We keep losing laser sales because customers can't duct fume outside. I want a mobile fume extractor that rolls up beside the laser, cleans the air and returns it to the room. It has to take 1000 m³/h or more through the laser's standard 150 mm duct hose (EN 1506 fittings) and run from one single-phase 240 V, 20 A socket, at no more than 16 A continuous. It should stop at least 99.9% of particles at 0.3 micron and give gases at least 0.25 s in the gas stage. The laser's lead ends in a 4-pin M12 female plug: 24 V tells us to start, and we return a dry "running" contact.

It must go through 900 mm doors with small sills, clear 30 mm cable covers, and park with brakes on. Keep it under 1250 mm long, 1300 mm high without the hose, and 200 kg ready to run. Operators change each filter stage separately, without tools; nothing over 20 kg for one person or 40 kg for two. Someone will block the hose at full power, and it has to survive that. I'd like 60 dB(A) or less at 1 m. Leave space for a version with twice the airflow.

Think 300 a year, mid-priced. We're a sheet-metal shop with our own cutting, bending and painting. There's no money for moulds or large press tools, and final assembly is two people with hand tools.

---

**What the room and the laser demand**

The targets that shape the machine are 1000 m³/h from a 20 A socket, the 40 kg lift, and a blocked hose. I take 12 kPa, the blocked-inlet vacuum of the chosen blowers, as the structural load case. The controller normally holds the suction chamber under 4 kPa, but the sheet metal must not depend on it.

**1. Three blowers, on the clean side**

Each bought blower moves 400 m³/h and draws 5.3 A. Two give 800 m³/h, which is too little. Four draw 21 A, which is too much. Three give 1200 m³/h at 16 A.

They sit after the filters, so the impellers run in filtered air and any leak in the filter walls draws room air in.

**2. Two stacks side by side**

Each stack has three cells: gas at the bottom, then HEPA, then prefilter. Air enters at the top and falls through them. I weighed two other layouts:
- One full-size stack doubles the 32 kg gas cell to 64 kg, over the two-person limit.
- One half-size column with the same media adds about 550 mm, making the machine about 1.7 m high.

**3. The filter frames are the outer wall**

A cabinet round the cells would be 3.37 m in perimeter and 0.62 m high. In 1.21 mm steel that is about 20 kg before doors and clamps, and it takes my 179 kg estimate to the limit. Instead the cells stack between a deck and a lid, and sheet-metal guides at mid-length locate them.

Four webbing straps with over-centre buckles pull the lid down with about 200 N each. With the 15 kg lid, each stack's top gasket gets (800 + 150) / 2 = 475 N over 28,300 mm², or 17 kPa. That calls for soft EPDM sponge, squeezed from 10 to 7 mm.

A blocked hose adds 0.462 × 0.729 m × 12 kPa = 4 kN per stack. Ribs inside the gaskets carry this, so the foam is not crushed and the straps do not go slack.

**4. Filter cells**

- **Gas:** two beds, each 462 × 729 × 150 mm, hold 26 kg of carbon with permanganate apiece. At 1200 m³/h the air moves at 0.5 m/s, giving 0.30 s of contact.
- **Particles:** F9 and H14 glass-fibre packs have 22 m² of media each, so 44 m² per stage.
- **Frames:** mitred aluminium extrusions include the gasket land, stop rib and inner ledges. Pleated cells nest inside the rib of the cell below.
- **Coding:** HEPA and prefilter cells share a frame and would seal in either order. So two tabs stand 25 mm up from each gas cell, and only the HEPA cells' end rails are notched for them. A prefilter's spigot should come down to 9 mm, so the tabs hold it up by 25 - 9 = 16 mm. The two gaskets, 20 mm as cut, then leave a slit of 14 + 16 - 20 = 10 mm. Labels on both ends tell the pleated cells apart.

**5. A base divided by pressure**

The base is 945 × 740 × 356 mm, riveted from 1.21 mm panels on 1.9 mm S355 floors. The bay walls are of HC260LA, the other panels of DC01. Bulkheads separate suction above from exhaust below. Walls at ±297 mm keep process air out of a front cable bay and a rear electrical bay.

At 12 kPa each bay wall sees 738 × 244 mm × 12 kPa = 2.2 kN, so it has three welded stiffeners. Eight ribs carry the lid's top. Sealant beds the laps of the air chambers and beads close the open corners.

**6. A blower module that lifts out upwards**

The three blowers hang on rubber bushes from one 236 × 626 mm plate. It passes through a 244 × 640 mm deck window once the rear stack is off. Two plugs and twelve screws free it.

The front bulkhead has the same window, closed by a 2.66 mm aluminium plate. That is the space for three more blowers.

**7. Quiet, finger-safe exhaust**

The blowers discharge into a foam-lined pan under the floor. It exhausts through 96 slots of 6 × 74 mm, 0.043 m² in all, at about 8 m/s. The pan's bottom is 42 mm off the ground. Baskets with 3 mm slots guard the blower inlets.

**8. Knowing when air is not being cleaned**

One sensor reads the vacuum under the lid and another the suction chamber. The difference is the filters' own loss: I estimate 0.5 kPa clean and set the warning at 2 kPa. If the lid's vacuum falls below 70% of the value learnt at set-up, the blowers stop and the running contact opens. That catches a missing cell or an open lid.

**Making it at 300 a year**

- **Painted steel parts** are laser cut, bent where needed and powder coated. Pressed-in nuts give the thin sheet its threads. The S355 floors and castor bearers have a 3 mm inside bend radius.
- **Blower plate and inlet guards** are galvanised steel and need no paint.
- **Cell rails** use two extrusion profiles, one for gas cells and one for both pleated stages. At 14.4 m per machine, 4.3 km a year repays the dies. The HEPA cells' end rails get a milled notch each, and the coding tabs are sawn from 20 × 4 mm flat bar.
- **Corner keys**, 48 per machine, justify a small blanking die.
- **Inlet collar** is spun, with a groove for a bought duct seal.
- **Gaskets and linings** are cut on steel-rule dies.
- **Bought:** blowers, castors, pleat packs, buckles, sensors, connectors and rail-mounted electrical devices.

**Order of assembly**

1. Press nuts into the floors, rivet the floors together and bolt on the castors.
2. Fit bay walls, bulkheads, centre beams, linings and deck.
3. Fit the front panel, electrical panel, rear panel and sides, wiring as they close.
4. Bolt in the guides and gun the sealant beads while the chambers can still be reached through the deck.
5. Lower in the wired blower module and the blanking plate; screw both down.
6. Fit bay cover, console and pan, then test earth and insulation.
7. Build and stack the cells, set on the lid, fit the straps and close the buckles diagonally.
8. Test flow, leakage and remote start.

**Check against the brief**

- **Airflow, at least 1000 m³/h:** 1200 m³/h rated, 1140 with the speed cap below, but at no stated pressure. The blower's curve must show 334 m³/h at that speed against 0.9 (hose and collar) + 2 (filters at the warning) = 2.9 kPa; to be tested with hose and loaded filters.
- **Supply, 240 V and 16 A:** to be tested. By rating it is 3840 W / 240 V = 16 A, with no margin. Any power factor below 1 goes over, so the controller caps the blowers at 95% speed: 0.95³ × 16 = 13.7 A.
- **Duct and laser plug:** duct met, a 149 mm EN 1506 male collar. The M12 four-pin male socket carries the start input and dry contact, but is A-coded; the buyer must confirm the laser's coding and pin order.
- **Particles, 99.9%:** H14 media exceeds it; the assembled seals are to be leak tested.
- **Gas contact, 0.25 s:** met, 0.30 s.
- **Clean air back to the room:** missed. A torn pack or spent carbon can go unseen, as described below.
- **Doors, 900 mm:** met. The body is 762 mm wide over the buckles, and about 880 mm with both front brake pedals turned outward.
- **Length, 1250 mm:** met, 1090 mm from console to cord gland, or about 1101 mm with the rear wheels trailing backwards. The cord needs its own room.
- **Height, 1300 mm:** met, 1143 mm at the collar.
- **Clearance, 30 mm:** met, 42 mm under the pan and 36.5 mm under the braked castors' forks. Climbing is not shown: a square 30 mm edge takes a push of 2.3 times the load on 100 mm wheels, 2 kN for a pair. The covers' slope and the sills' height must be asked of the buyer, and may call for larger wheels. Rolling over sills and cable covers is to be tested.
- **Parking brakes:** met, on both front castors.
- **Mass, 200 kg:** the budget is 111 kg plus 52 kg of granules, 163 kg. My own estimate is 179 kg, still inside the limit; to be weighed.
- **Filter change:** met without tools. The lid is about 15 kg, a pleated cell 7 kg and a gas cell 32 kg. Lifted straight up, a gas cell must rise about 470 mm to clear the guides.
- **Blocked hose:** to be tested. I estimate 105 to 130 MPa in the lid and bay walls, which is a thin margin for DC01. It may yield at 140 MPa, so both, with the ribs and stiffeners welded to them, are of HC260LA. It yields at 260 MPa or more, above the 1.5 × 130 = 195 MPa that I ask for. Its bends, with an inside radius of one thickness, still need a trial. The stress in the DC01 side panels, deck and bulkheads is still to be worked out. The blowers have a thermal cut-out; a test must show that it trips in time without cooling air.
- **Noise, 60 dB(A):** to be tested. First the sound power of three blowers, 4.8 dB above one, must be set against the lined pan's damping; a shortfall needs a longer lined path.
- **Twice the airflow:** met for the blowers' space only. Six blowers need about 32 A and halve the gas contact to 0.15 s, so supply, panel and gas stage must be redesigned. For 0.25 s the beds grow to 250 mm and 43 kg of granules a cell, too heavy for two people unless split. Split side by side, they bring the height to 1143 + 100 = 1243 mm, but the added granules alone bring my 179 kg estimate to 213 kg, over the 200 kg limit.
- **Yearly volume of 300:** the processes above suit it, without moulds or large press tools. Final assembly is planned for two people with hand tools, but its hours aren't worked out.
- **Mid-priced:** not costed; parts and hours must be priced before release.

Two weak spots remain, both open. The sensors cannot tell which stage is full or see a torn pack, so at the 2 kPa warning the prefilters are changed first, then the HEPA cells if it stays, and particle and gas sensors in the exhaust must stop the blowers and open the running contact. These need two more board inputs and a gland in the rear bay wall. There is no separate emergency stop; the main breaker cuts both lines. A risk assessment must show that this is enough, or a stop button must be added in the contactor's coil circuit.

**Fume could still reach the room**

The model that follows doesn't have the particle and gas sensors in the exhaust, and that holds up its release. Still to be worked out are the gases to watch, the levels that stop the blowers, the sensors' place in the air stream and their wiring.

design.py (build123d, millimetres) builds the pieces and their assembly, and ends with product, the parts list, where each made piece names the folder of its shop programs. Its other words: bodies: what moves as one, the first standing still; joins: how the copies of a body hold; joints: a tree, each at 0 in the pose drawn; after: joints that move first; holds_by: the pair that keeps a setting, or hand, or load; loose: taken away before the rest moves; stops: copies that meet at the end of a range; rolls: how it runs on the floor; order: each copy with the way it comes from, and how far; show: about six seconds of the product at work; comes_out: pulls right out; along: threaded on before the wire is fixed; slings: cloth or cord fast to two bodies; in_place: wound, tied or threaded where it sits; carries: the load of its use; yearly: how many are made in a year; spec: the ratings, loads, sizes and flows of such a product; drives: what moves each axis; tools: tool points with their payload; harnesses: wires and cables with their ends, holds and runs, cut to length; fills: oil, gas, sand, potting or vacuum in a vessel, not drawn. Part 1 of 5:

FILE: design.py
"""Mobile laser fume extractor: two open filter stacks, strapped between a lid and a wheeled base with three blowers."""

from itertools import accumulate
from math import asin, atan2, cos, degrees, hypot, radians, sin, tan

from build123d import *


INCH = 25.4

# Sheet metal: a bend has an inside radius of one thickness, unless it names another
SHEET = 1.21  # 18 gauge
HEAVY = 1.9  # 14 gauge, floors, blower plates and hooks
BEND = 2 * SHEET
FLOOR_R = 3  # floors and bearers are of S355, which wants a wider bend
RELIEF = 2
CUT_R = 8  # the corners of windows and cover plates
SEAM = 0.25  # gap at folded corners; the laps of base and lid are bedded in polyurethane sealant
BEAD_W, BEAD_T = 8, 4  # a bead of it shuts the open corners and bend reliefs of the air chambers
FLANGE = 24
STIFFENER = 20  # the legs of spot-welded angles
NARROW = 16  # flanges behind rivets that stand near an edge
RIVET_D, RIVET_HOLE = 4, 4.1
RIVET_HEAD_D, RIVET_HEAD_H, RIVET_DOME_R = 7, 1.3, 5.4
RIVET_GRIPS = {8: 3, 10: 5, 12: 6.5, 15: 10.5}  # ISO 15976: the most that each length grips
POWDER_UM, BEDDING = 80, 0.1  # the coat on each face, and the sealant that stays in a riveted lap
BEAM_STACK = (2 * (SHEET + HEAVY), 4)  # both bulkheads and both centre beams: bare thickness and number of sheets
RIVET_BULB_D, RIVET_BULB_H, RIVET_UPSET = 5.6, 2, 1.5  # as set
CLEAR = {3: 3.4, 4: 4.5, 5: 5.5, 6: 6.6, 8: 9}
CLINCH_HOLE = {3: 4.2, 4: 5.4, 5: 6.4}
ACROSS_FLATS = {3: 5.5, 4: 7, 5: 8, 8: 13}
BOLT_D, BOLT_L, BOLT_HEAD_H = 8, 20, 5.3  # ISO 4017, for the castors
WASHER = (16, 8.4, 1.6)  # ISO 7089 M8
PIN_PLAY, SIDE_PLAY = 0.1, 0.2  # off a pivot's pin, and beside what turns on it
STANDOFF_H = 10
BOARD_T, BOARD_R, BOARD_HOLE = 1.6, 2, 3.2
FOAM = 10  # gaskets and linings as cut
GAP = 7  # a gasket, squeezed by 30%; it is drawn as cut, into the face that it presses on
SLOT, SLOT_PITCH = 6, 9  # finger-safe air slots

# Base
BASE_L, BASE_W, SIDE_R = 945, 740, 1.5
BASE_Z, DECK_Z = 128, 484
END_X, SIDE_Y = BASE_L / 2, BASE_W / 2
IN_X, IN_Y = END_X - SHEET, SIDE_Y - SHEET
FLOOR_TOP, DECK_UNDER = BASE_Z + HEAVY, DECK_Z - SHEET
DECK_SKIRT = 70
FLOOR_RIM = 28
POST_Z = (BASE_Z + FLOOR_RIM + 2, DECK_Z - DECK_SKIRT - 2)  # upright flanges, between floor rim and deck skirt
DECK_RIVET_Z, RIVET_PITCH = 424, 9 * INCH
BEAM_RIVET_X, BEAM_RIVET_Z = 7, (193.5, 250, 402.5)
END_RIVET_X, END_RIVET_Z = 464.3, (229, 381.5)
BULKHEAD_RIVET_X, BULKHEAD_RIVET_Z = 32, 226.5
FLOOR_SCREW_X, FLOOR_SCREW_PITCH, FLOOR_SCREW_Z = 38, 7.5 * INCH, 144
CROSS_RIVET_Y = (-270, -90, 90, 270)
DECK_SCREW_Y = (-180, 0, 180)  # between the rivets of the deck's ends
TIGHT_RIVET_Y = range(-315, 316, 90)  # in the seams that hold the vacuum
BAY_X = 297  # walls between the air chambers and the end bays
WALL_RIB_L, WALL_RIB_Y = 270, (-180, 0, 180)
SIDE_RIB_L, SIDE_RIB_X, SIDE_RIB_Z = 274, 155, 335  # from centre beam to bay wall
BULKHEAD_Z = 239  # suction above, exhaust below
BEAM_Z, BEAM_TOP_W, BEAM_TOP_L, BEAM_TOP_RIVET_Y = 180, 40, 514, (-220, 0, 220)
BEAM_WINDOW, BEAM_WINDOW_Z, BEAM_WINDOW_PITCH = (140, 185, 20), 352, 165
BEAM_HEAD_L, BEAM_ARCH_L = 714, 660  # the head clears the middle rivets, and the exhaust passes under the arch
DECK_WINDOW = (244, 640, 8)  # the blower module lifts out through it
CELL_STOP_L, CELL_STOP_Y = 100, 90  # angles inside the gas cells' inner rails
HATCH, HATCH_X = (260, 650), 150  # in each floor, open to the pan
HAND_HOLE, HAND_HOLE_Z = (260, 170), 285  # behind the console, for the front bay's rivets, ties and castor bolts
LEAD_D, LINK_CABLE_D = 9.5, 5  # the blower module's two leads, and the console's cable
LEAD_GLAND, LINK_GLAND = (20, 24, 28, LEAD_D), (12, 15, 20, LINK_CABLE_D)  # thread, flats, height and cable
WALL_GLAND_Y, LEAD_GLAND_Z, LINK_GLAND_Z = 338, 450, 165
WALL_GLAND_THREAD_L, WALL_GLAND_HEX_H = 8, 5
BEARER_L, BEARER_W, BEARER_H = 726, 70, 20  # a channel over each pair of castors
BOND_Y, BOND_Z = -285, 440  # the base's earth stud

# Guides
GUIDE_H, GUIDE_FOOT, GUIDE_HEAD, GUIDE_R = 471, 228, 52, 12
GUIDE_SOLE = 6.5  # the wing's foot is turned in and stands on the deck, outside the gasket's line of seal
GUIDE_WEB = (115, 45)  # between the stacks, at the foot and at the head
TONGUE_Y, TONGUE_W, TONGUE_H, TONGUE_R = (275, 335), 30, 85, 8
TONGUE_SLOT = (2, TONGUE_W + 1.5)  # in the deck; sealant shuts what is left round a tongue
GUIDE_BOLT_Z = (415, 455)

# Exhaust pan
PAN_L, PAN_W, PAN_H = 586, 682, 86
PAN_X, PAN_SLOPE = 20, 13
PAN_FLANGE = 20
PAN_SCREW_X, PAN_SCREW_Y = (-240, -80, 80, 240), 352
PAN_WALL = PAN_H / cos(radians(PAN_SLOPE))
OUTLET_SLOT_L, OUTLET_GRID = 74, (SLOT_PITCH, 80, 6, 8)  # one field in the front wall, one in the bottom

# Acoustic linings
PAN_LINING, PAN_LINING_X, PAN_SIDE_LINING = (490, 648), 40, (560, 70)
EXHAUST_LINING, SUCTION_LINING, SUCTION_LINING_Z = (540, 76), (620, 200), 375

# Castors: 100 x 32 wheel, plate 60 x 92 with holes at 44.5 x 73
CASTOR_X, CASTOR_Y, TRAIL = 429, 319, 43
WHEEL_D, WHEEL_W, TYRE_R = 100, 32, 8
HUB_D, HUB_BOSS_D, AXLE_D = 64, 26, 8
AXLE_Z = WHEEL_D / 2
CASTOR_PLATE, CASTOR_PLATE_R, CASTOR_HOLES = (60, 92, 3), 7, (44.5, 73)
FORK_W, FORK_T, FORK_TOP = 44, 2.5, 110.5
FORK_ROOM = FORK_W - 2 * (FORK_T + SIDE_PLAY)
RACE_D, RACE_Z, RACE_FOOT_D, RACE_CONE = 56, 118, 42, 3
KINGPIN_D, KINGPIN_HEAD_D, KINGPIN_HEAD_H = 12, 20, 3
SHOE, SHOE_D = (89, 80), 4.7  # meets the tyre when the pedal is down
PEDAL_PIVOT, PEDAL_PIN_D, PEDAL_PIN_HEAD = (95.5, 100.5), 4, 7
PEDAL_TOP, PEDAL_T, PEDAL_SWING = 105.5, 2, 14
PAD_X, PAD_L, PAD_T = 90, 60, 3
BRAKED_EYE_R, BRAKED_AXLE_HEAD, BRAKE_RIVET = 13.5, 16, (50, 105)
PLAIN_EYE_R, PLAIN_AXLE_HEAD = 12, 14
DIMPLE_X, DIMPLE_Z, DIMPLE = 38, 81, (3, 2, 0.6)
BRAKED_FORK_SIDE = [(-25, FORK_TOP), (-25, 106), (-14, 98), (1, 78), (34, 41), (55, 42), (79, 79),
                    (89, 85), (102, 85.5), (102, PEDAL_TOP), (59, PEDAL_TOP), (59, FORK_TOP)]
PLAIN_FORK_SIDE = [(-20, FORK_TOP), (-10, 104), (3, 84), (34, 43.5), (55.9, 51), (49.5, FORK_TOP)]
PEDAL_SIDE = [(61, PEDAL_TOP), (61, PEDAL_TOP - PEDAL_T), (86, 98),
              *((SHOE[0] + x, SHOE[1]) for x in (-PEDAL_T, PEDAL_T)), (94, 86), (102, 86), (106, 94), (117, PEDAL_TOP)]

# Filter cells
CELL_L, CELL_W, STACK_X = 468, 735, 238
GAS_H, FILTER_H = 221, 149
GAS_Z = DECK_Z + GAP
HEPA_Z = GAS_Z + GAS_H + 2 * GAP
PREFILTER_Z = HEPA_Z + FILTER_H + GAP
LIP, LIP_H = 1, 4.2
RAIL_WALL, LEDGE, RAIL_R = 2, 10, 0.4
LAND, LAND_T = 20, 3  # fingers lift a pleated cell under its upper land
GASKET_W, GASKET_INSET, GASKET_R = 12, 0.3, 2  # soft EPDM sponge, which 17 kPa from straps and weight bring down to the stops
STOP_INSET = 14  # a rib inside each gasket stops its squeeze, and carries the 4 kN that full suction puts on a stack
GAS_STOPS, FILTER_STOPS = (GAP, 2 * GAP), (0, GAP)  # the ribs' heights, below and above
SPIGOT_H, SPIGOT_LEAD, SPIGOT_TIP, NEST_PLAY = 5, 3, 1.4, 1  # a pleated cell nests inside the rib of the cell below
CODING_TAB, CODING_X, CODING_NOTCH = (20, 4, 25), 60, 26  # on a gas cell's end rails, beside the struts; it holds up a cell without the notch
CELL_LABEL, CELL_LABEL_Z = (120, 50, 0.3), 55  # lies behind the lips of an end rail, below the lid's skirts
RAIL_IN = LIP + RAIL_WALL
ROOM_L, ROOM_W = CELL_L - 2 * RAIL_IN, CELL_W - 2 * RAIL_IN
GAS_SEATS, FILTER_SEATS = (24, 42), (15, 28)  # from a cell's lower and upper face to what its ledges hold
STRUT = (0.375 * INCH, 0.375 * INCH, 1.2, 1.5)  # box section: width, height, wall, corner
LIFTING_BAR, LIFTING_BAR_Y = (0.75 * INCH, 0.5 * INCH, 1.5, 2), 294.5  # against the corner keys, with 26 of finger room
KEY_LEG, KEY_W, KEY_R = 60, 14, 1
LAP_LEG, LAP_T, LAP_GAP, BOND_LINE = 39, 0.61, 0.3, 0.15
CROSS_BAR_L = ROOM_L - 2 * BOND_LINE
POTTING, IMMERSION, PACK_PLAY = 7, 5.5, 1  # the resin's depth, how deep the pleats stand in it, and the room beside the pack
CHANNEL_H = FILTER_H - sum(FILTER_SEATS)
PACK_L, PACK_W, PACK_H = ROOM_L - 2 * (POTTING - IMMERSION), ROOM_W - 2 * PACK_PLAY, CHANNEL_H - 2 * PACK_PLAY
PLEATS, MEDIA_T = 236, 0.4  # 22 m2 a pack
SCREEN_T, SCRIM_T = SHEET, 1
MESH, MESH_PITCH = 20, 25  # square holes
SCREEN, MESH_FIELD, FIELDS, FIELD_PITCH = (ROOM_L - 1, ROOM_W - 1), (17, 6), 4, 178  # a stiffener lies between two fields
BED_H = GAS_H - sum(GAS_SEATS) - 2 * (SCREEN_T + SCRIM_T)
BED_LITRES, BED_KG = int(ROOM_L * ROOM_W * BED_H / 1e6), 26  # of granules

# Lid
LID_L, LID_W, LID_Z = 950, 744, 1103
SKIRT, FRONT_SKIRT, SKIRT_CHAMFER = 119, 79, 24
SKIRT_R, SKIRT_END_R = 12, 1.5
LID_IN_X, LID_IN_Y, LID_UNDER = LID_L / 2 - SHEET, LID_W / 2 - SHEET, LID_Z - SHEET
SEAL_Z = PREFILTER_Z + FILTER_H + GAP
SEAL_RIM, SEAL_WINDOW, SEAL_WINDOW_R, BAFFLE_D = 18, (424, 690), 8, 200
LID_RIVET_X, LID_RIVET_PITCH, LID_RIVET_Z = 37.5, 199, SEAL_Z + SEAL_RIM / 2
LID_RIVET_Y = range(-300, 301, 150)
SEAL_PLAY = 0.6  # between a sealing frame and the skirts, for coats and sealant
SEAL_L, SEAL_W = LID_IN_X - SEAL_PLAY, 2 * (LID_IN_Y - SEAL_PLAY)
SEAL_SEAM_H, SEAL_RIVET_H, SEAL_RIVET_Y = 26, 18, (-300, -140, 140, 300)  # where the frames meet; the riveter clears sheet and baffle
RIB_L, RIB_Y, RIB_H = 467, (80, 230), LID_UNDER - SEAL_Z - SHEET
LID_CORNER_L, LID_CORNER_Z = 42, LID_Z - 24
RIB_SLOT, RIB_SLOT_GRID = (74, 36), (88, 0, 5, 1)
COLLAR_D, COLLAR_H, COLLAR_T = 149, 40, 0.91  # EN 1506 male end for a 150 duct
COLLAR_FLANGE_D, COLLAR_RIVET_R, COLLAR_BEND = 190, 86, 2.3
DUCT_LIP_D, DUCT_LIP_Z, DUCT_LIP_T, DUCT_SEAL_H = 153, 25, 1.4, 9.4
GROOVE, GROOVE_RAMP, DUCT_SEAL_T, BAND_T = 1.2, 35, 0.8, 0.6  # drawn down flush, the band squeezes the seal by a quarter
HANDLE_X, HANDLE_Y = 398, 240
HANDLE_PITCH, HANDLE_D, HANDLE_H = 96, 9.5, 33
HANDLE_THREAD, HANDLE_THREAD_L = 4, 12
HANDLE_PAD, HANDLE_PAD_R = (40, 40, 3.04), 4  # 11 gauge

# The hose that brings the pressure ahead of the filters down the rear, from the lid's skirt to the electrical bay
LID_HOSE_Y, LID_HOSE_D, LID_TAP_Z, BAY_TAP_Z = 211, 7, 1080, DECK_Z - FLANGE / 2
ELBOW, ELBOW_BORE, ELBOW_RISE = 10, 2.5, 5.5  # an elbow's square body, its bore, and how far its barb stands off the lid
BAY_ELBOW_RISE, BAY_TAP_THREAD, BAY_TAP_THREAD_L, BAY_TAP_NUT = ELBOW_RISE + LID_L / 2 - END_X, 6, 8, (10, 3)
HOSE_CLIP = (7.6, 6.6, 5)  # as closed

# Straps and over-centre buckles
STRAP_X, STRAP_W, STRAP_T = 436, 25, 1.2
STRAP_Y, BAR_D = SIDE_Y + 3.6, 4.5  # the bars that the webbing wraps
LOOP_Z, LOOP_PITCH, LOOP_BAR_L = 471, 49, 39
LOOP_FOOT, LOOP_EYE_D, LOOP_NECK = 2, 9, 5.5
SPOOL_Z, SEWN_LAP, EYE_LEAN = 941, 40, 10
STITCH, STITCH_W, STITCH_X = (32, 19, 0.3), 1.5, 46  # the box stitch on the eye's lap
KEEPER_Z, KEEPER_H, KEEPER, KEEPER_SLOT = 821, 12, (30.5, 6, 1.5), (26, 2.2)  # its slot pinches both layers
HOOK_W, HOOK_R, HOOK_TIP, HOOK_BACK = 24, 4, 4, 24
HOOK_Y, HOOK_Z = LID_IN_Y + HOOK_R, LID_Z - SKIRT
BUCKLE_W, BUCKLE_BAR_D, BUCKLE_PIN_D, BUCKLE_INSIDE = 31, 4, 3, 28
PIVOT_Y, PIVOT_Z = 377.7, 937  # outside the strap's line of pull, so that the lever rests past centre
SPOOL_D, RETURN_D, RETURN_DROP, LAY = 4, 3, 5.5, 0.05  # the lever's two bars, and the gap drawn between two layers
OUTER_WRAP = SPOOL_D / 2 + STRAP_T + LAY
SPOOL = (PIVOT_Y - STRAP_Y - BAR_D / 2 + OUTER_WRAP, SPOOL_Z - PIVOT_Z)
RETURN_BAR = (SPOOL[0] + OUTER_WRAP - RETURN_D / 2, SPOOL[1] - RETURN_DROP)
THUMB_Z, THUMB_H, BUCKLE_FRONT = 21.5, 10, 1.8  # from the pivot
BUCKLE_T, BUCKLE_EYE_R, SPOOL_EYE_R = 1.5, 3.3, 2.5
CATCH, CATCH_Y = (1, 0.5, 0.3), 0.4  # a pip on each side bar snaps into the shut lever
LEVER_SWING, UNHOOK = 170, 8.5

# Console
CONSOLE_W, CONSOLE_OUT, CONSOLE_Z = 320, 111, 344.5
CONSOLE_SLOPE, NOSE_R = 30, 12
FACE_L, CHIN_L = CONSOLE_OUT / cos(radians(CONSOLE_SLOPE)), CONSOLE_OUT / sin(radians(CONSOLE_SLOPE))
SHELL_W = CONSOLE_W - 2 * SHEET
FACE_RIVETS, CHIN_RIVETS = (53.5, 100), (87, 170)  # from the nose
CONSOLE_SCREW_Y, CONSOLE_SCREW_Z = 171, (185, 380)
OVERLAY, OVERLAY_X, OVERLAY_R = (80, 156, 1), 65, 5
OVERLAY_PLAY, SHELL_PLAY = 0.6, 1
WINDOW, WINDOW_X, WINDOW_R = (40, 72), 67, 1
KEY_X, KEY_Y = 34, (-45, -15, 15, 45)
KEY_D, KEY_PROUD, KEY_EDGE = 8, 0.6, 0.5
KEY_BODY = (6, 6, 5)
DISPLAY_BOARD, DISPLAY_POSTS, DISPLAY_SOCKET_X = (84, 142), (70, 65, 2, 3), -18
SOUND_SLOT, SOUND_YZ, SOUND_GRID = (30, 4), (48, 50), (8, 0, 7, 1)  # slots in the chin, by the sounder
DISPLAY_MODULE, DISPLAY_FOOT_D, HEADER, HEADER_X = (50, 78, 5.8), 4, (2.54, 9 * 2.54, 2.5), 22

# Blower module
MODULE_X, MODULE, MODULE_WINDOW, MODULE_SCREW_GRID = 164, (236, 626), (200, 590), (109, 152, 3, 5)
MODULE_HANDLE_Y, MODULE_EARTH_XY = 284, (84, -150)
BLANK_T, BLANK_LINING = 2.66, (190, 570)
MODULE_FOAM, MODULE_GAP = 3, 2
SPACER_D, SPACER_BORE = 10, 5.3  # steel rings in the gasket's holes, on which the screws are drawn tight
SPACER_HOLE = 9.6  # the foam grips the rings while the plate is off
MODULE_Z = BULKHEAD_Z + MODULE_GAP  # underside of the plate
BLOWER_Y = (-200, 0, 200)
LUG_W, LUG_T, LUG_HOLE = 20, 4, 12
MOUNT_R, MOUNT_D, MOUNT_H, MOUNT_SQUEEZE = 88, 18, 10, 0.6  # a rubber bush on each face of a lug
MOUNT_SLEEVE, SNUBBER, MOUNT_SCREW_L = (8, SPACER_BORE, 2 * MOUNT_H + LUG_T), (20, SPACER_BORE, 1.5), 35
INLET_D = 100
INLET_SEAL_D = INLET_D + 2 * GASKET_W
GUARD_W, GUARD_H, GUARD_FOOT, GUARD_RIVET_GRID = 106, 50, 20, (130, 76, 2, 2)
GUARD_SLOT, GUARD_PITCH, GUARD_SLOTS = 3, 4.5, 21  # too narrow for a finger or a 4 mm granule
ROOF_SLOT_L, ROOF_LAND, WALL_SLOT_L = 42, 9, 36
VH_3, XH_3, PH_3 = (12, 8.7, 7), (10, 5.9, 5), (8, 4.7, 4.5)  # the mouths of JST sockets
M23_XY, M23_D, M23_H, M23_WELL = (58, -100), 23, 20, (10, 12)  # the module's two sockets, which face up
M23_FOOT_D, M23_FOOT_L, M23_HEX, M23_PIN_R = 20, 10, (26, 4), 5
SENSOR, SENSOR_XY = (40, 30, 20), (0, 100)
SENSOR_HOLES, SENSOR_FLANGE, SENSOR_EAR = 52, (62, 12), 3
BARB_D, BARB_BORE, BARB_L, BARB_PITCH = 4, 2, 9, 16
HOSE_D, HOSE_BORE = 5, 3  # stretched by a third on barbs and probe
TAP_THREAD, TAP_THREAD_L, TAP_HEX_H = 5, 5, 4
PROBE_SPAN, PROBE_H, PROBE_R, PROBE_WALL = 108, GUARD_H + 20, 12, 0.5
PROBE_TURN, PROBE_HOLE = 57, 4.2

# Blowers: depths are measured from the inlet face, and stand as (top, bottom)
BLOWER_D, BLOWER_H, EYE_D = 150, 150, 52
BLOWER_RPM = 22000  # 144 m/s at the impeller's rim, 12 kPa at shut-off
COVER_T, COVER_H, COVER_R, EYE_LIP = 2, 48, 3.5, 7
LEAD_TIE_DEPTH = 40
IMPELLER_D, IMPELLER_EYE_D, IMPELLER_T = 125, 58, 1.5
BLADE_DEPTH, SHROUD_DROP = (6, 22), 6
BLADES, BLADE_T, BLADE_WRAP, BLADE_R = 9, 1.2, 55, 48
VANES, VANE, VANE_ANGLE, VANE_DEPTH = 12, (18, 1.5), 25, (26, 44)
SHIELD_D, SHIELD_T = 120, 4
MOTOR_D, MOTOR_WALL, FINS, FIN = 88, 3, 18, (11, 2)
STATOR_D, STATOR_DEPTH = MOTOR_D - 2 * MOTOR_WALL, (45, 85)
STATOR_SLOTS, STATOR_SLOT, STATOR_SLOT_R, SLOT_MOUTH = 12, (12, 7), 28, 2
END_TURNS, END_TURN_R = (14, 7), 3
SHAFT_D, SHOULDER_D, MAGNET_D, AIR_GAP = 8, 12, 38, 1
BEARING_D, BEARING_DEPTHS, BEARING_PLAY = 22, ((28, 35), (93, 100)), 0.04  # 608
BEARING_SEAL_D, BEARING_SEAL_SINK = 19, 0.5
DRIVE_D, DRIVE_BOARD_D, DRIVE_BOARD_TOP = 112, 100, 105
DRIVE_POST_R, DRIVE_POST_D = 44, 7
BRIDGE, BRIDGE_Y = (38, 22), 28  # the power module, which the end shield cools
CAPACITOR_D, CAPACITOR_H, CAPACITOR_R = 30, 36, 24
CHOKE = (33, 28, 30)
CAP_VENTS, CAP_VENT, CAP_VENT_R = 12, (24, 3), 34
BLOWER_SOCKET_R, BLOWER_SOCKET_Z, BLOWER_SOCKET_L, SOCKET_WALL = 64, -125, 13, 1.5

# Electrical panel, on the rear bay wall: its x runs toward the near side, its y downward and its z toward the cover; but for the gland
PANEL, PANEL_RIM, PANEL_YZ = (550, 220), 14, (56, 324)
PANEL_END_POSTS, PANEL_POST = (532, 120, 2, 2), (7.1, 5, 25)
PANEL_MIDDLE_POSTS = ((-80, -101), (80, -101), (-80, 55), (33, 15))  # round the breakers, beside the wall's stiffeners and clear of the wires
INLET_SENSOR_XY = (-163, -70)
PANEL_OPENING, BAY_COVER, BAY_COVER_RIM = (556, 226), (606, 276), 9
BAY_GASKET, BAY_GASKET_R, BAY_SCREW_GRID = (600, 270), 5, (193, 125, 4, 3)
GLAND_YZ, CORD_D = (-275, 258), 11
GLAND_D, GLAND_THREAD_L, GLAND_NUT = 25, 11, (32, 6)  # M25 x 1.5
GLAND_H, GLAND_FLATS, GLAND_HEX_H = 37.5, 34, 7
GLAND_CAP_H, GLAND_CAP_Z, GLAND_DOME_D, GLAND_DOME_R = 17, 11, 33.8, 7
GLAND_SEAL_D, GLAND_SEAL_Z, GLAND_SEAL_H, CORD_SQUEEZE = 20, 20, 14, 0.5
SWITCH_YZ, SWITCH_CUTOUT, SWITCH_DEPTH = (-280, 385), (22.2, 44.8), 42
SWITCH_TABS, ROCKER_SWING = (11, 30, 2, 2), 24
SWITCH_BEZEL, SWITCH_BARBS, SWITCH_WELL, SWITCH_R = (27, 49.6, 3), (10, 46, 3), (19, 38.6, 12), 2
ROCKER_SIDE, ROCKER_PIN_D = [(-17, -5.5), (17, -5.5), (17, 8), (0, 6), (-17, 8)], 3
TAB = (6.3, 0.8, 9)  # IEC 61210
SOCKET_YZ, SOCKET_D, SOCKET_DEPTH, SOCKET_HEX = (230, 172), 16, 10, (19, 4)
M12_D, M12_H, M12_WELL_D, M12_FLOOR = 12, 16, 8.2, 6  # IEC 61076-2-101
M12_PIN_CIRCLE, M12_PIN_D, M12_PIN_L, M12_KEY = 5, 1, 7, (1.2, 1.2, 9)
CAP_D, CAP_H, CAP_THREAD_L = 15, 10, 8
EARTH_XY, EARTH_STUD_D, NUT_H, RING_T = (207, 30), 5, 4.7, 1
TOOTHED_D, TOOTHED_BORE, TOOTHED_T = 10, 5.3, 0.6  # DIN 6798 A
TEETH, TOOTH_GAP = 12, (2.4, 0.5)
RAIL_XY, RAIL_L, RAIL_HOLES, RAIL_FIRST = (85, -45), 340, 320, 150
DIN_W, DIN_H, DIN_BACK, DIN_T = 35, 7.5, 27, 1  # EN 60715
CLAW_H, CLAW_GRIP = 3, 0.6
# Rail devices: width, height, depth at the shoulder, depth at the nose, poles
END_STOP = (8, 45, 22, 28, 0)
TERMINAL = (8, 48, 36, 40, 1)
OUTLET = (54, 64, 36, 40, 6)
MODULAR = (36, 85, 44, 60, 2)  # breakers and contactor, two modules of DIN 43880
SUPPLY = (18, 90, 40, 54, 2)
RAIL_ROW = [END_STOP, *[TERMINAL] * 4, OUTLET, *[MODULAR] * 5, SUPPLY, END_STOP]
ENTRY, ENTRY_DROP = (5, 6, 2), 18
SCREW_INSET, SCREW_WELL, POLE_WELL_D = 7, (2.3, 3), 8.4
COIL_Z, COIL_PITCH, COIL_ENTRY = 59, 8, (4, 4, 4)
TOGGLE, TOGGLE_DRUM, TOGGLE_SINK, TOGGLE_TILT = (32, 4, 14), (6, 28), 2, 35
OUTLET_PLUG = (35.8, 15.2, 8)  # seven poles at 5.08
COMB, COMB_Z, COMB_FORK, COMB_END = (8, 10), 44, (10, 11, 1.5), 2
TERMINAL_THREAD, TERMINAL_THREAD_L = 4, 12
FILTER, FILTER_R, FILTER_XY = (85, 54, 45), 4, (130, 70)
FILTER_FLANGE, FILTER_HOLES = (114, 30, DIN_T), 103
FILTER_TAB_Y, FILTER_TAB_Z, FILTER_EARTH_Z = 18, 33.5, 20
CONTROL_XY, CONTROL_BOARD, CONTROL_POSTS = (-175, 45), (160, 100), (75, 90, 3, 2)
# The control board's sockets: along its near edge, along its upper edge, and upright on its middle line
SUPPLY_SOCKET_Y, COIL_SOCKET_Y = -28, -13
MODULE_SOCKET_X, LINK_SOCKET_X, LASER_SOCKET_X = 38, -20, -55
INLET_SOCKET_Y = -33

# Tie mounts
TIE_BASE, TIE_BASE_H, TIE_R = 25, 5, 2
TIE_BRIDGE, TIE_WALL, TIE_TUNNEL = 10, 1.5, (5.2, 2)
PANEL_TIE_X, PANEL_TIE_Y = (LINK_SOCKET_X, LASER_SOCKET_X), -50  # over the control board
DECK_TIES = {"mains": (410, -230), "signal": (400, 260)}
SIDE_TIES = {"link": (400, 300), "laser": (435, 300)}  # x and z, on the far side panel
FLOOR_TIES = {"front": (-360, 240), "riser": (-345, 130)}
EDGE_CLIP_Y, EDGE_CLIP_H, EDGE_CLIP_JAW, EDGE_CLIP_GRIP = 345, 6, 10, 0.08

FRONT, REAR = (-1, 0, 0), (1, 0, 0)
NEAR, FAR = (0, -1, 0), (0, 1, 0)
DOWN, UP = (0, 0, -1), (0, 0, 1)
ON_BASE = (Align.CENTER, Align.CENTER, Align.MIN)
HANGING = (Align.CENTER, Align.CENTER, Align.MAX)
SIGNS = (-1, 1)
CORNERS = [(sx, sy) for sx in SIGNS for sy in SIGNS]
OVER, UPRIGHT = Rot(180, 0, 0), Rot(-90, 0, 0)


# Places


def seat(point, out):
    """A fastener that bears at point, with its head toward out."""
    return Plane(point, z_dir=out).location


def frame(origin, x_dir, z_dir):
    return Plane(origin, x_dir=x_dir, z_dir=z_dir).location


def twice(*places):
    """These places, and the same after half a turn about z."""
    return [*places, *(Rot(0, 0, 180) * p for p in places)]


def within(outer, inner):
    return [a * b for a in outer for b in inner]


def at(places, shape):
    return [place * shape for place in places]


def behind(places, grip):
    """Nuts on the far side of what these screws grip."""
    return [p * Pos(0, 0, -grip) * OVER for p in places]


def washered(places):
    """These screws, each on a toothed washer."""
    return within(places, [Pos(0, 0, TOOTHED_T)])


def grid(pitch_x, pitch_y, columns, rows):
    return [Pos((i - (columns - 1) / 2) * pitch_x, (k - (rows - 1) / 2) * pitch_y) for i in range(columns) for k in range(rows)]


def border(pitch_x, pitch_y, columns, rows):
    """The outer places of a grid."""
    return [p for n, p in enumerate(grid(pitch_x, pitch_y, columns, rows)) if n // rows in (0, columns - 1) or n % rows in (0, rows - 1)]


def ring(radius, count, start=0):
    return [Rot(0, 0, start + k * 360 / count) * Pos(radius, 0) for k in range(count)]


def on_sides(points, y=SIDE_Y):
    """Fasteners at (x, z) and (-x, z) in both side walls."""
    return [seat((x, s * y, z), (0, s, 0)) for s in SIGNS for half_x, z in points for x in sorted({-half_x, half_x})]


def across(x, z, out, rows=CROSS_RIVET_Y):
    return [seat((x, y, z), out) for y in rows]


SIDE_AT = twice(frame((0, -IN_Y, BASE_Z), REAR, NEAR))
REAR_AT, FRONT_AT = twice(frame((END_X, 0, BASE_Z), NEAR, FRONT))
DECK_AT = Pos(0, 0, DECK_Z) * OVER
FLOOR_AT = twice(Pos(IN_X / 2, 0, BASE_Z))
BEARER_AT = twice(Pos(CASTOR_X, 0, FLOOR_TOP))
BEAM_AT = twice(frame((0, 0, BEAM_Z), FAR, REAR))
BAY_WALL_AT = twice(frame((BAY_X, 0, FLOOR_TOP), FAR, REAR))
WALL_RIB_AT = twice(*(frame((BAY_X + SHEET, y - STIFFENER / 2, DECK_UNDER - 2 * BEND - WALL_RIB_L / 2), FAR, REAR) for y in WALL_RIB_Y))
SIDE_RIB_AT = twice(*(frame((s * SIDE_RIB_X, -IN_Y, SIDE_RIB_Z), UP, FAR) for s in SIGNS))
BULKHEAD_AT = twice(Pos((BAY_X + SHEET) / 2, 0, BULKHEAD_Z) * OVER)
BULKHEAD_BEAD_AT = twice(Pos(0, 0, BULKHEAD_Z))
UPPER_BEAD_AT, LOWER_BEAD_AT = (twice(*(frame((BAY_X - BEAD_T / 2, s * IN_Y, z), (0, -s, 0), (-s * rise, 0, 0)) for s in SIGNS))
                                for z, rise in zip((DECK_UNDER, FLOOR_TOP), SIGNS))
CELL_STOP_AT = twice(*(Pos(STACK_X - CELL_L / 2 + LAND + NEST_PLAY, s * CELL_STOP_Y, DECK_Z) for s in SIGNS))
GUIDE_AT = twice(frame((0, -SIDE_Y, DECK_Z), FRONT, FAR))
PAN_AT = Pos(PAN_X, 0, BASE_Z - PAN_H)
OUTLETS = [Pos(-PAN_L / 2, 0) * p for p in (Pos(PAN_WALL / 2, 0), Rot(0, 90 - PAN_SLOPE, 0) * Pos(-PAN_WALL / 2, 0))]
PAN_CHEEK_AT = within([PAN_AT], twice(frame((0, -PAN_W / 2, 0), FRONT, FAR)))
MODULE_AT, BLANK_AT = twice(Pos(MODULE_X, 0, MODULE_Z))
PANEL_AT = frame((BAY_X + PANEL_POST[2], *PANEL_YZ), NEAR, REAR)
CONSOLE_AT = Pos(-END_X - CONSOLE_OUT, 0, CONSOLE_Z) * Rot(0, -CONSOLE_SLOPE, 0) * OVER
CHEEK_AT = [Pos(-END_X, 0, CONSOLE_Z) * p for p in twice(frame((0, -SHELL_W / 2, 0), REAR, NEAR))]
LID_AT = Pos(0, 0, LID_Z) * OVER
SEAL_FRAME_AT = twice(Pos(SEAL_L / 2, 0, SEAL_Z))
RIB_AT = within(SEAL_FRAME_AT, twice(*(frame((0, -y, SHEET + RIB_H / 2), REAR, NEAR) for y in RIB_Y)))
HANDLE_AT = [Pos(sx * HANDLE_X, sy * HANDLE_Y, LID_Z) for sx, sy in CORNERS]
CASTOR_AT = [Pos(sx * CASTOR_X, sy * CASTOR_Y) * Rot(0, 0, 90 + 90 * sx) for sx, sy in CORNERS]
WHEEL_AT = within(CASTOR_AT, [Pos(TRAIL, 0, AXLE_Z) * Rot(90, 0, 0)])
STRAP_AT = [Pos(sx * STRAP_X, 0) * Rot(0, 0, 90 + 90 * sy) for sx, sy in CORNERS]  # -y points outward
LOOP_AT = within(STRAP_AT, [frame((0, -SIDE_Y, LOOP_Z), REAR, NEAR)])
WEBBING_AT = within(STRAP_AT, [frame((0, -STRAP_Y - BAR_D / 2 - STRAP_T, LOOP_Z), UP, FAR)])
BUCKLE_AT = within(STRAP_AT, [Pos(0, -PIVOT_Y, PIVOT_Z)])

GAS_AT, HEPA_AT, PREFILTER_AT = (twice(Pos(STACK_X, 0, z)) for z in (GAS_Z, HEPA_Z, PREFILTER_Z))
FILTER_AT = HEPA_AT + PREFILTER_AT
SIDE_RAILS = twice(Pos(0, -CELL_W / 2))
END_RAILS = twice(Pos(CELL_L / 2, 0) * Rot(0, 0, 90))


def corners_of(length, width, z):
    """The corners of a frame, those at -x first; x and y run along its sides."""
    return [Pos(sx * length / 2, sy * width / 2, z) * Rot(0, 0, turn) for (sx, sy), turn in zip(CORNERS, (0, 270, 90, 180))]


def cell_corners(inset, z):
    return corners_of(CELL_L - 2 * inset, CELL_W - 2 * inset, z)


def cell_keys(height):
    low = LAND_T + BOND_LINE
    return cell_corners(RAIL_IN + BOND_LINE, low) + cell_corners(RAIL_IN + BOND_LINE, height - low - HEAVY)


def cell_laps(height):
    return within(cell_corners(LIP - BOND_LINE - LAP_T, height / 2), [UPRIGHT])


LID_CORNER_AT = within(corners_of(2 * LID_IN_X, 2 * LID_IN_Y, LID_CORNER_Z), [UPRIGHT])
KEY_AT = within(GAS_AT, cell_keys(GAS_H)) + within(FILTER_AT, cell_keys(FILTER_H))
SCREEN_AT = within(GAS_AT, [Pos(0, 0, GAS_SEATS[0]), Pos(0, 0, GAS_H - GAS_SEATS[1]) * OVER])
SCREEN_RIB_AT = within(SCREEN_AT, within(grid(0, FIELD_PITCH, 1, FIELDS - 1), [frame((0, -STIFFENER / 2, 0), FAR, DOWN)]))
LIFTING_BAR_AT = within(GAS_AT, [Pos(0, s * LIFTING_BAR_Y, GAS_H - LAND_T - BOND_LINE - LIFTING_BAR[1] / 2) for s in SIGNS])
STRUT_AT = within(FILTER_AT, [Pos(0, 0, FILTER_H / 2 + s * ((FILTER_H - STRUT[1]) / 2 - LAND_T - BOND_LINE)) for s in SIGNS])
PACK_AT = within(FILTER_AT, [Pos(0, 0, FILTER_SEATS[0] + CHANNEL_H / 2)])
POTTING_AT = within(PACK_AT, twice(frame((ROOM_L / 2, 0, 0), NEAR, FRONT)))
SIDE_POTTING_AT = within(PACK_AT, twice(frame((0, -ROOM_W / 2, 0), FRONT, FAR)))
GASKET_Z = (GAS_Z - FOAM, *(HEPA_Z - GAP + (s * GAP - FOAM) / 2 for s in SIGNS), PREFILTER_Z - FOAM, SEAL_Z - FOAM)
GASKET_AT = [p for z in GASKET_Z for p in twice(Pos(STACK_X, 0, z))]
CODING_TAB_AT = within(GAS_AT, within(END_RAILS, [Pos(CODING_X, STOP_INSET + RAIL_WALL + BOND_LINE, GAS_H + BOND_LINE)]))
LABEL_ENDS = within(END_RAILS, [frame((0, LIP, CELL_LABEL_Z), REAR, NEAR)])

INLET_AT = [MODULE_AT * Pos(0, y) for y in BLOWER_Y]
BLOWER_AT = within(INLET_AT, [Pos(0, 0, -GAP)])
LUGS = ring(MOUNT_R, 4, 45)
MOUNT_AT = within(INLET_AT, LUGS)
BUSH_AT = within(MOUNT_AT, [Pos(0, 0, -MOUNT_H)]) + behind(MOUNT_AT, MOUNT_H + LUG_T)  # above the lugs, then below
GUARD_AT = within(INLET_AT, [Pos(0, 0, HEAVY + GUARD_H) * OVER])
BLOWER_SOCKETS = twice(frame((BLOWER_SOCKET_R, 0, BLOWER_SOCKET_Z), FAR, REAR))  # mains, signals
LEAD_TIES = twice(frame(((BLOWER_D - COVER_T) / 2, 0, -LEAD_TIE_DEPTH), FAR, REAR))  # mains, signals
BEARING_AT = within(BLOWER_AT, [Pos(0, 0, -top) for top, _ in BEARING_DEPTHS])
SENSOR_AT = within([MODULE_AT], twice(Pos(*SENSOR_XY)))  # flow, vacuum
SENSOR_AT += [PANEL_AT * Pos(*INLET_SENSOR_XY, SHEET) * Rot(0, 0, -90) * OVER]  # inlet
PROBE_AT = MODULE_AT * Rot(0, 0, PROBE_TURN)
PROBE_LEGS = [PROBE_AT, PROBE_AT * Pos(PROBE_SPAN, 0)]
TAP_AT = within([MODULE_AT], twice(Pos(0, BLOWER_Y[2]) * Rot(0, 0, -PROBE_TURN) * Pos(PROBE_SPAN, 0) * OVER))
LID_TAP_AT, BAY_TAP_AT = frame((LID_L / 2, LID_HOSE_Y, LID_TAP_Z), DOWN, REAR), frame((END_X, LID_HOSE_Y, BAY_TAP_Z), UP, REAR)
LID_HOSE_AT = LID_TAP_AT * seat((ELBOW / 2, 0, ELBOW_RISE), REAR)
LOW_PORT, HIGH_PORT = (seat((BARB_PITCH / 2, s * BARB_PITCH / 2, -SENSOR[2]), DOWN) for s in SIGNS)
SENSOR_SOCKET = frame((-10, 0, -SENSOR[2]), FAR, DOWN)
MODULE_SOCKET_AT = within([MODULE_AT], twice(Pos(*M23_XY, HEAVY)))  # mains, signals
MODULE_HANDLE_AT = within([MODULE_AT], twice(Pos(0, MODULE_HANDLE_Y, HEAVY) * Rot(0, 0, 90)))
LEAD_GLAND_AT = across(BAY_X + SHEET, LEAD_GLAND_Z, REAR, (-WALL_GLAND_Y, WALL_GLAND_Y))  # mains, signals
LINK_GLAND_AT = [seat((-s * (BAY_X + SHEET), WALL_GLAND_Y, LINK_GLAND_Z), (-s, 0, 0)) for s in SIGNS]
GLAND_AT, SWITCH_AT, SOCKET_AT, OPENING_AT = (frame((END_X, *yz), NEAR, REAR) for yz in (GLAND_YZ, SWITCH_YZ, SOCKET_YZ, PANEL_YZ))
BAY_COVER_AT = OPENING_AT * Pos(0, 0, MODULE_GAP)
RAIL_AT, LINE_FILTER_AT = (PANEL_AT * Pos(*xy, SHEET) for xy in (RAIL_XY, FILTER_XY))
DEVICE_AT = [RAIL_AT * Pos(RAIL_FIRST - taken + size[0] / 2, 0) for size, taken in zip(RAIL_ROW, accumulate(size[0] for size in RAIL_ROW))]
END_STOP_AT, TERMINAL_AT, OUTLET_AT, BREAKER_AT = [DEVICE_AT[0], DEVICE_AT[-1]], DEVICE_AT[1:5], DEVICE_AT[5], DEVICE_AT[6:9]
CONTACTOR_AT, CONTROL_BREAKER_AT, SUPPLY_AT = DEVICE_AT[9:12]
LOAD_COMB_AT = BREAKER_AT[1] * Pos(-MODULAR[0] / 2, -MODULAR[1] / 2, COMB_Z)
FEED_COMB_AT = CONTACTOR_AT * Pos(-MODULAR[0] / 2, MODULAR[1] / 2, COMB_Z) * Rot(0, 0, 180)
POLE_SCREWS = within([Pos(0, 0, COMB_Z)], grid(MODULAR[0] / 2, MODULAR[1] - 2 * SCREW_INSET, 2, 2))
COMB_SIDES = [*((p, [-1]) for p in BREAKER_AT), (CONTACTOR_AT, SIGNS), (CONTROL_BREAKER_AT, [1])]
TERMINAL_SCREWS = [place * p * Pos(0, 0, COMB_FORK[2] * (sy in sides))
                   for place, sides in COMB_SIDES for p, (_, sy) in zip(POLE_SCREWS, CORNERS)]
FILTER_TABS = [frame((sx * FILTER[0] / 2, -sy * FILTER_TAB_Y, FILTER_TAB_Z), FAR, (sx, 0, 0)) for sx, sy in CORNERS]  # L1 and L2 out, L1 and L2 in
FILTER_TABS += [frame((FILTER[0] / 2, -FILTER_TAB_Y, FILTER_EARTH_Z), FAR, REAR)]
PANEL_TIE_AT = [PANEL_AT * Pos(CONTROL_XY[0] + x, PANEL_TIE_Y, SHEET) * Rot(0, 0, 90) for x in PANEL_TIE_X]
FLOOR_TIE_AT = {name: frame((*xy, FLOOR_TOP), NEAR, UP) for name, xy in FLOOR_TIES.items()}
BAY_TIE_AT = {name: frame((*xy, DECK_UNDER), FAR, DOWN) for name, xy in DECK_TIES.items()}
BAY_TIE_AT |= {name: frame((x, IN_Y, z), DOWN, NEAR) for name, (x, z) in SIDE_TIES.items()}
EDGE_CLIP_AT = frame((0, EDGE_CLIP_Y, BASE_Z + FLOOR_RIM), FRONT, UP)
KEYS_AT = [CONSOLE_AT * Pos(KEY_X, y) for y in KEY_Y]

# Closed-end blind rivets
DECK_SIDE_RIVETS = on_sides([(k * RIVET_PITCH, DECK_RIVET_Z) for k in range(3)])
BEAM_SIDE_RIVETS = on_sides([(BEAM_RIVET_X, z) for z in BEAM_RIVET_Z])
END_SIDE_RIVETS = on_sides([(END_RIVET_X, z) for z in END_RIVET_Z])
BULKHEAD_SIDE_RIVETS = on_sides([(BULKHEAD_RIVET_X + k * RIVET_PITCH, BULKHEAD_RIVET_Z) for k in range(2)])
SIDE_RIVETS = DECK_SIDE_RIVETS + BEAM_SIDE_RIVETS + END_SIDE_RIVETS
DECK_END_RIVETS = twice(*across(END_X, DECK_Z - FLANGE / 2, REAR))
DECK_TOP_RIVETS = twice(*across(BAY_X + FLANGE / 2, DECK_Z, UP, TIGHT_RIVET_Y),
                        *across(BEAM_TOP_W - NARROW / 2, DECK_Z, UP, BEAM_TOP_RIVET_Y))
BULKHEAD_RIVETS = twice(*across(BAY_X + SHEET, BULKHEAD_RIVET_Z, REAR, TIGHT_RIVET_Y))
BEAM_RIVETS = across(SHEET + HEAVY, BULKHEAD_RIVET_Z, REAR)
FLOOR_SEAM_RIVETS = across(HEAVY, FLOOR_SCREW_Z, REAR)
LID_RIVETS = on_sides([(LID_RIVET_X + k * LID_RIVET_PITCH, LID_RIVET_Z) for k in range(3)], LID_W / 2)
LID_RIVETS += twice(*across(LID_L / 2, LID_RIVET_Z, REAR, LID_RIVET_Y))
SEAL_FRAME_RIVETS = across(SHEET, SEAL_Z + SEAL_RIVET_H, REAR, SEAL_RIVET_Y)
COLLAR_RIVETS = within([Pos(0, 0, LID_Z + COLLAR_T)], ring(COLLAR_RIVET_R, 6))
GUARD_RIVETS = within(within(INLET_AT, [Pos(0, 0, HEAVY + SHEET)]), grid(*GUARD_RIVET_GRID))
CHEEK_POINTS = [(x, NARROW / 2) for x in FACE_RIVETS] + [(NARROW / 2, z) for z in CHIN_RIVETS]
CONSOLE_RIVETS = [CONSOLE_AT * seat((x, s * CONSOLE_W / 2, z), (0, s, 0)) for s in SIGNS for x, z in CHEEK_POINTS]

# Screws, nuts, studs and standoffs
FLOOR_SCREWS = on_sides([(FLOOR_SCREW_X + k * FLOOR_SCREW_PITCH, FLOOR_SCREW_Z) for k in range(3)])
FLOOR_END_SCREWS = twice(*across(END_X, FLOOR_SCREW_Z, REAR))
FLOOR_NUTS = behind(FLOOR_SCREWS + FLOOR_END_SCREWS, SHEET + HEAVY)
WALL_SCREWS = twice(*across(BAY_X + FLANGE / 2, BASE_Z, DOWN))
WALL_NUTS = behind(WALL_SCREWS, SHEET + HEAVY)
DECK_SCREWS = twice(*across(END_X, DECK_Z - FLANGE / 2, REAR, DECK_SCREW_Y))
DECK_NUTS = behind(DECK_SCREWS, 2 * SHEET)
LOOP_SCREWS = within(LOOP_AT, [Pos(s * LOOP_PITCH / 2, 0, LOOP_FOOT) for s in SIGNS])
LOOP_NUTS = behind(LOOP_SCREWS, LOOP_FOOT + 2 * SHEET)
CASTOR_BOLTS = within(CASTOR_AT, [Pos(0, 0, FLOOR_TOP + HEAVY) * p for p in grid(*CASTOR_HOLES, 2, 2)])
CASTOR_WASHERS = behind(CASTOR_BOLTS, 2 * HEAVY + CASTOR_PLATE[2])
CASTOR_NUTS = within(CASTOR_WASHERS, [Pos(0, 0, WASHER[2])])
GUIDE_SCREWS = [seat((2 * SHEET, s * y, z), REAR) for s in SIGNS for y in TONGUE_Y for z in GUIDE_BOLT_Z]
GUIDE_NUTS = behind(GUIDE_SCREWS, 4 * SHEET)
PAN_SCREWS = [seat((x, s * PAN_SCREW_Y, BASE_Z - SHEET), DOWN) for s in SIGNS for x in PAN_SCREW_X]
PAN_NUTS = behind(PAN_SCREWS, SHEET + HEAVY)
MODULE_HOLES = border(*MODULE_SCREW_GRID)
MODULE_SCREWS = within([MODULE_AT * Pos(0, 0, HEAVY), BLANK_AT * Pos(0, 0, BLANK_T)], MODULE_HOLES)
MODULE_SPACERS = within(within([MODULE_AT, BLANK_AT], MODULE_HOLES), [OVER])
MODULE_NUTS = within(MODULE_SPACERS, [Pos(0, 0, MODULE_GAP + HEAVY)])

MODULE_HANDLE_SCREWS = behind(within(MODULE_HANDLE_AT, grid(0, HANDLE_PITCH, 1, 2)), HEAVY)
MOUNT_SCREWS = within(MOUNT_AT, [Pos(0, 0, HEAVY)])
SNUBBERS = behind(MOUNT_AT, MOUNT_SLEEVE[2])
MOUNT_NUTS = within(SNUBBERS, [Pos(0, 0, SNUBBER[2])])
SENSOR_STUDS = within([p * Pos(0, 0, t) * OVER for p, t in zip(SENSOR_AT, (HEAVY, HEAVY, SHEET))], grid(SENSOR_HOLES, 0, 2, 1))
SENSOR_NUTS = within(behind(SENSOR_AT, SENSOR_EAR), grid(SENSOR_HOLES, 0, 2, 1))
HANDLE_PAD_AT = behind(within(HANDLE_AT, grid(0, HANDLE_PITCH, 1, 2)), SHEET)
HANDLE_SCREWS = within(HANDLE_PAD_AT, [Pos(0, 0, HANDLE_PAD[2])])
CONSOLE_SCREWS = [seat((-END_X - SHEET, s * CONSOLE_SCREW_Y, z), FRONT) for s in SIGNS for z in CONSOLE_SCREW_Z]
CONSOLE_NUTS = behind(CONSOLE_SCREWS, 2 * SHEET)
PANEL_POSTS = grid(*PANEL_END_POSTS) + [Pos(*xy) for xy in PANEL_MIDDLE_POSTS]
PANEL_SCREWS = within([PANEL_AT * Pos(0, 0, SHEET)], PANEL_POSTS)
PANEL_STANDOFFS = within([PANEL_AT * Pos(0, 0, -PANEL_POST[2])], PANEL_POSTS)
COVER_SCREWS = within([BAY_COVER_AT * Pos(0, 0, SHEET)], border(*BAY_SCREW_GRID))
COVER_NUTS = behind(COVER_SCREWS, 2 * SHEET + MODULE_GAP)
DISPLAY_STANDOFFS = within([CONSOLE_AT * Pos(OVERLAY_X, 0)], grid(*DISPLAY_POSTS))
CONTROL_STANDOFFS = within([PANEL_AT * Pos(*CONTROL_XY)], grid(*CONTROL_POSTS))
DISPLAY_SCREWS, CONTROL_SCREWS = (within(posts, [Pos(0, 0, STANDOFF_H + BOARD_T)]) for posts in (DISPLAY_STANDOFFS, CONTROL_STANDOFFS))
DEVICE_STUDS = [PANEL_AT * Pos(*xy) * p for xy, pitch in ((RAIL_XY, RAIL_HOLES), (FILTER_XY, FILTER_HOLES)) for p in grid(pitch, 0, 2, 1)]
DEVICE_NUTS = within(DEVICE_STUDS, [Pos(0, 0, SHEET + DIN_T)])
EARTH_SEATS = [PANEL_AT * Pos(*EARTH_XY, SHEET), seat((IN_X, BOND_Y, BOND_Z), FRONT), MODULE_AT * Pos(*MODULE_EARTH_XY) * OVER]
EARTH_STUDS = [p * Pos(0, 0, -t) for p, t in zip(EARTH_SEATS, (SHEET, SHEET, HEAVY))]
TOOTHED_WASHERS, EARTH_NUTS, EARTH_RINGS, RING_NUTS = (within(EARTH_SEATS, [Pos(0, 0, z)]) for z in accumulate((0, TOOTHED_T, NUT_H, RING_T)))
# Screws on toothed washers, which lock them, and on the base cut through the paint to earth each panel
LOCKED = {"Wall screw": WALL_SCREWS, "Floor screw": FLOOR_SCREWS, "Floor end screw": FLOOR_END_SCREWS, "Deck screw": DECK_SCREWS,
          "Pan screw": PAN_SCREWS, "Module screw": MODULE_SCREWS, "Cover screw": COVER_SCREWS}
LOCK_WASHERS = [place for places in LOCKED.values() for place in places]


# Sheet-metal features. Each works on the part that is being built.


def plate(length, width, t, at=(0, 0), radius=0, mode=Mode.ADD):
    with BuildSketch() as outline, Locations(at):
        RectangleRounded(length, width, radius) if radius else Rectangle(length, width)
    extrude(outline.sketch, t, mode=mode)


def window(length, width, t, at=(0, 0), radius=CUT_R):
    plate(length, width, t, at, radius, Mode.SUBTRACT)


def profile(corners):
    """Draws an outline in the open sketch; a corner is (x, y) or (x, y, radius)."""
    with BuildSketch(mode=Mode.PRIVATE) as outline:
        Polygon(*(corner[:2] for corner in corners), align=None)
        for x, y, radius in (corner for corner in corners if len(corner) == 3):
            fillet(outline.vertices().sort_by_distance((x, y))[0], radius)
    add(outline.sketch)


def pierce(place, fasteners, d):
    """Holes for these fasteners, in the piece that stands at this place."""
    with Locations(*(place.inverse() * p for p in fasteners)):
        Cylinder(d / 2, NARROW, mode=Mode.SUBTRACT)


def edge(x, y, heading, on=Plane.XY):
    """Where a bend starts on the face of a sheet: the middle of its line, and the way out of the sheet in degrees."""
    return Plane(on.location * Pos(x, y) * Rot(0, 0, heading))


def other_face(start, t=SHEET):
    """The same edge, for a bend the other way."""
    return Plane(start.location * Pos(0, 0, t) * OVER)


def fold(start, width, leg, t=SHEET, angle=90, radius=None, outline=None, relieved=False):
    """A bend toward +z of start, and a flat leg, which may have an outline. Gives the edge at the end of the leg."""
    outer = (radius or t) + t
    if relieved:
        with BuildSketch(start) as notch:
            Rectangle(3 * t, width, align=(Align.MIN, Align.CENTER))
            with Locations(*((t, s * (width + RELIEF) / 2) for s in SIGNS)):
                SlotCenterToCenter(3 * t, RELIEF)
        extrude(notch.sketch, t, mode=Mode.SUBTRACT)
    with BuildSketch(Plane(start.origin, x_dir=start.y_dir, z_dir=start.x_dir)) as section:
        Rectangle(width, t, align=(Align.CENTER, Align.MIN))
    revolve(section.sketch, Axis(start.origin + start.z_dir * outer, -start.y_dir), angle)
    face = Plane(start.location * Pos(0, 0, outer) * Rot(0, -angle, 0) * Pos(0, 0, -outer))
    with BuildSketch(face) as flat:
        profile(outline) if outline else Rectangle(leg, width, align=(Align.MIN, Align.CENTER))
    extrude(flat.sketch, t, dir=face.z_dir)
    return edge(leg, 0, 0, face)
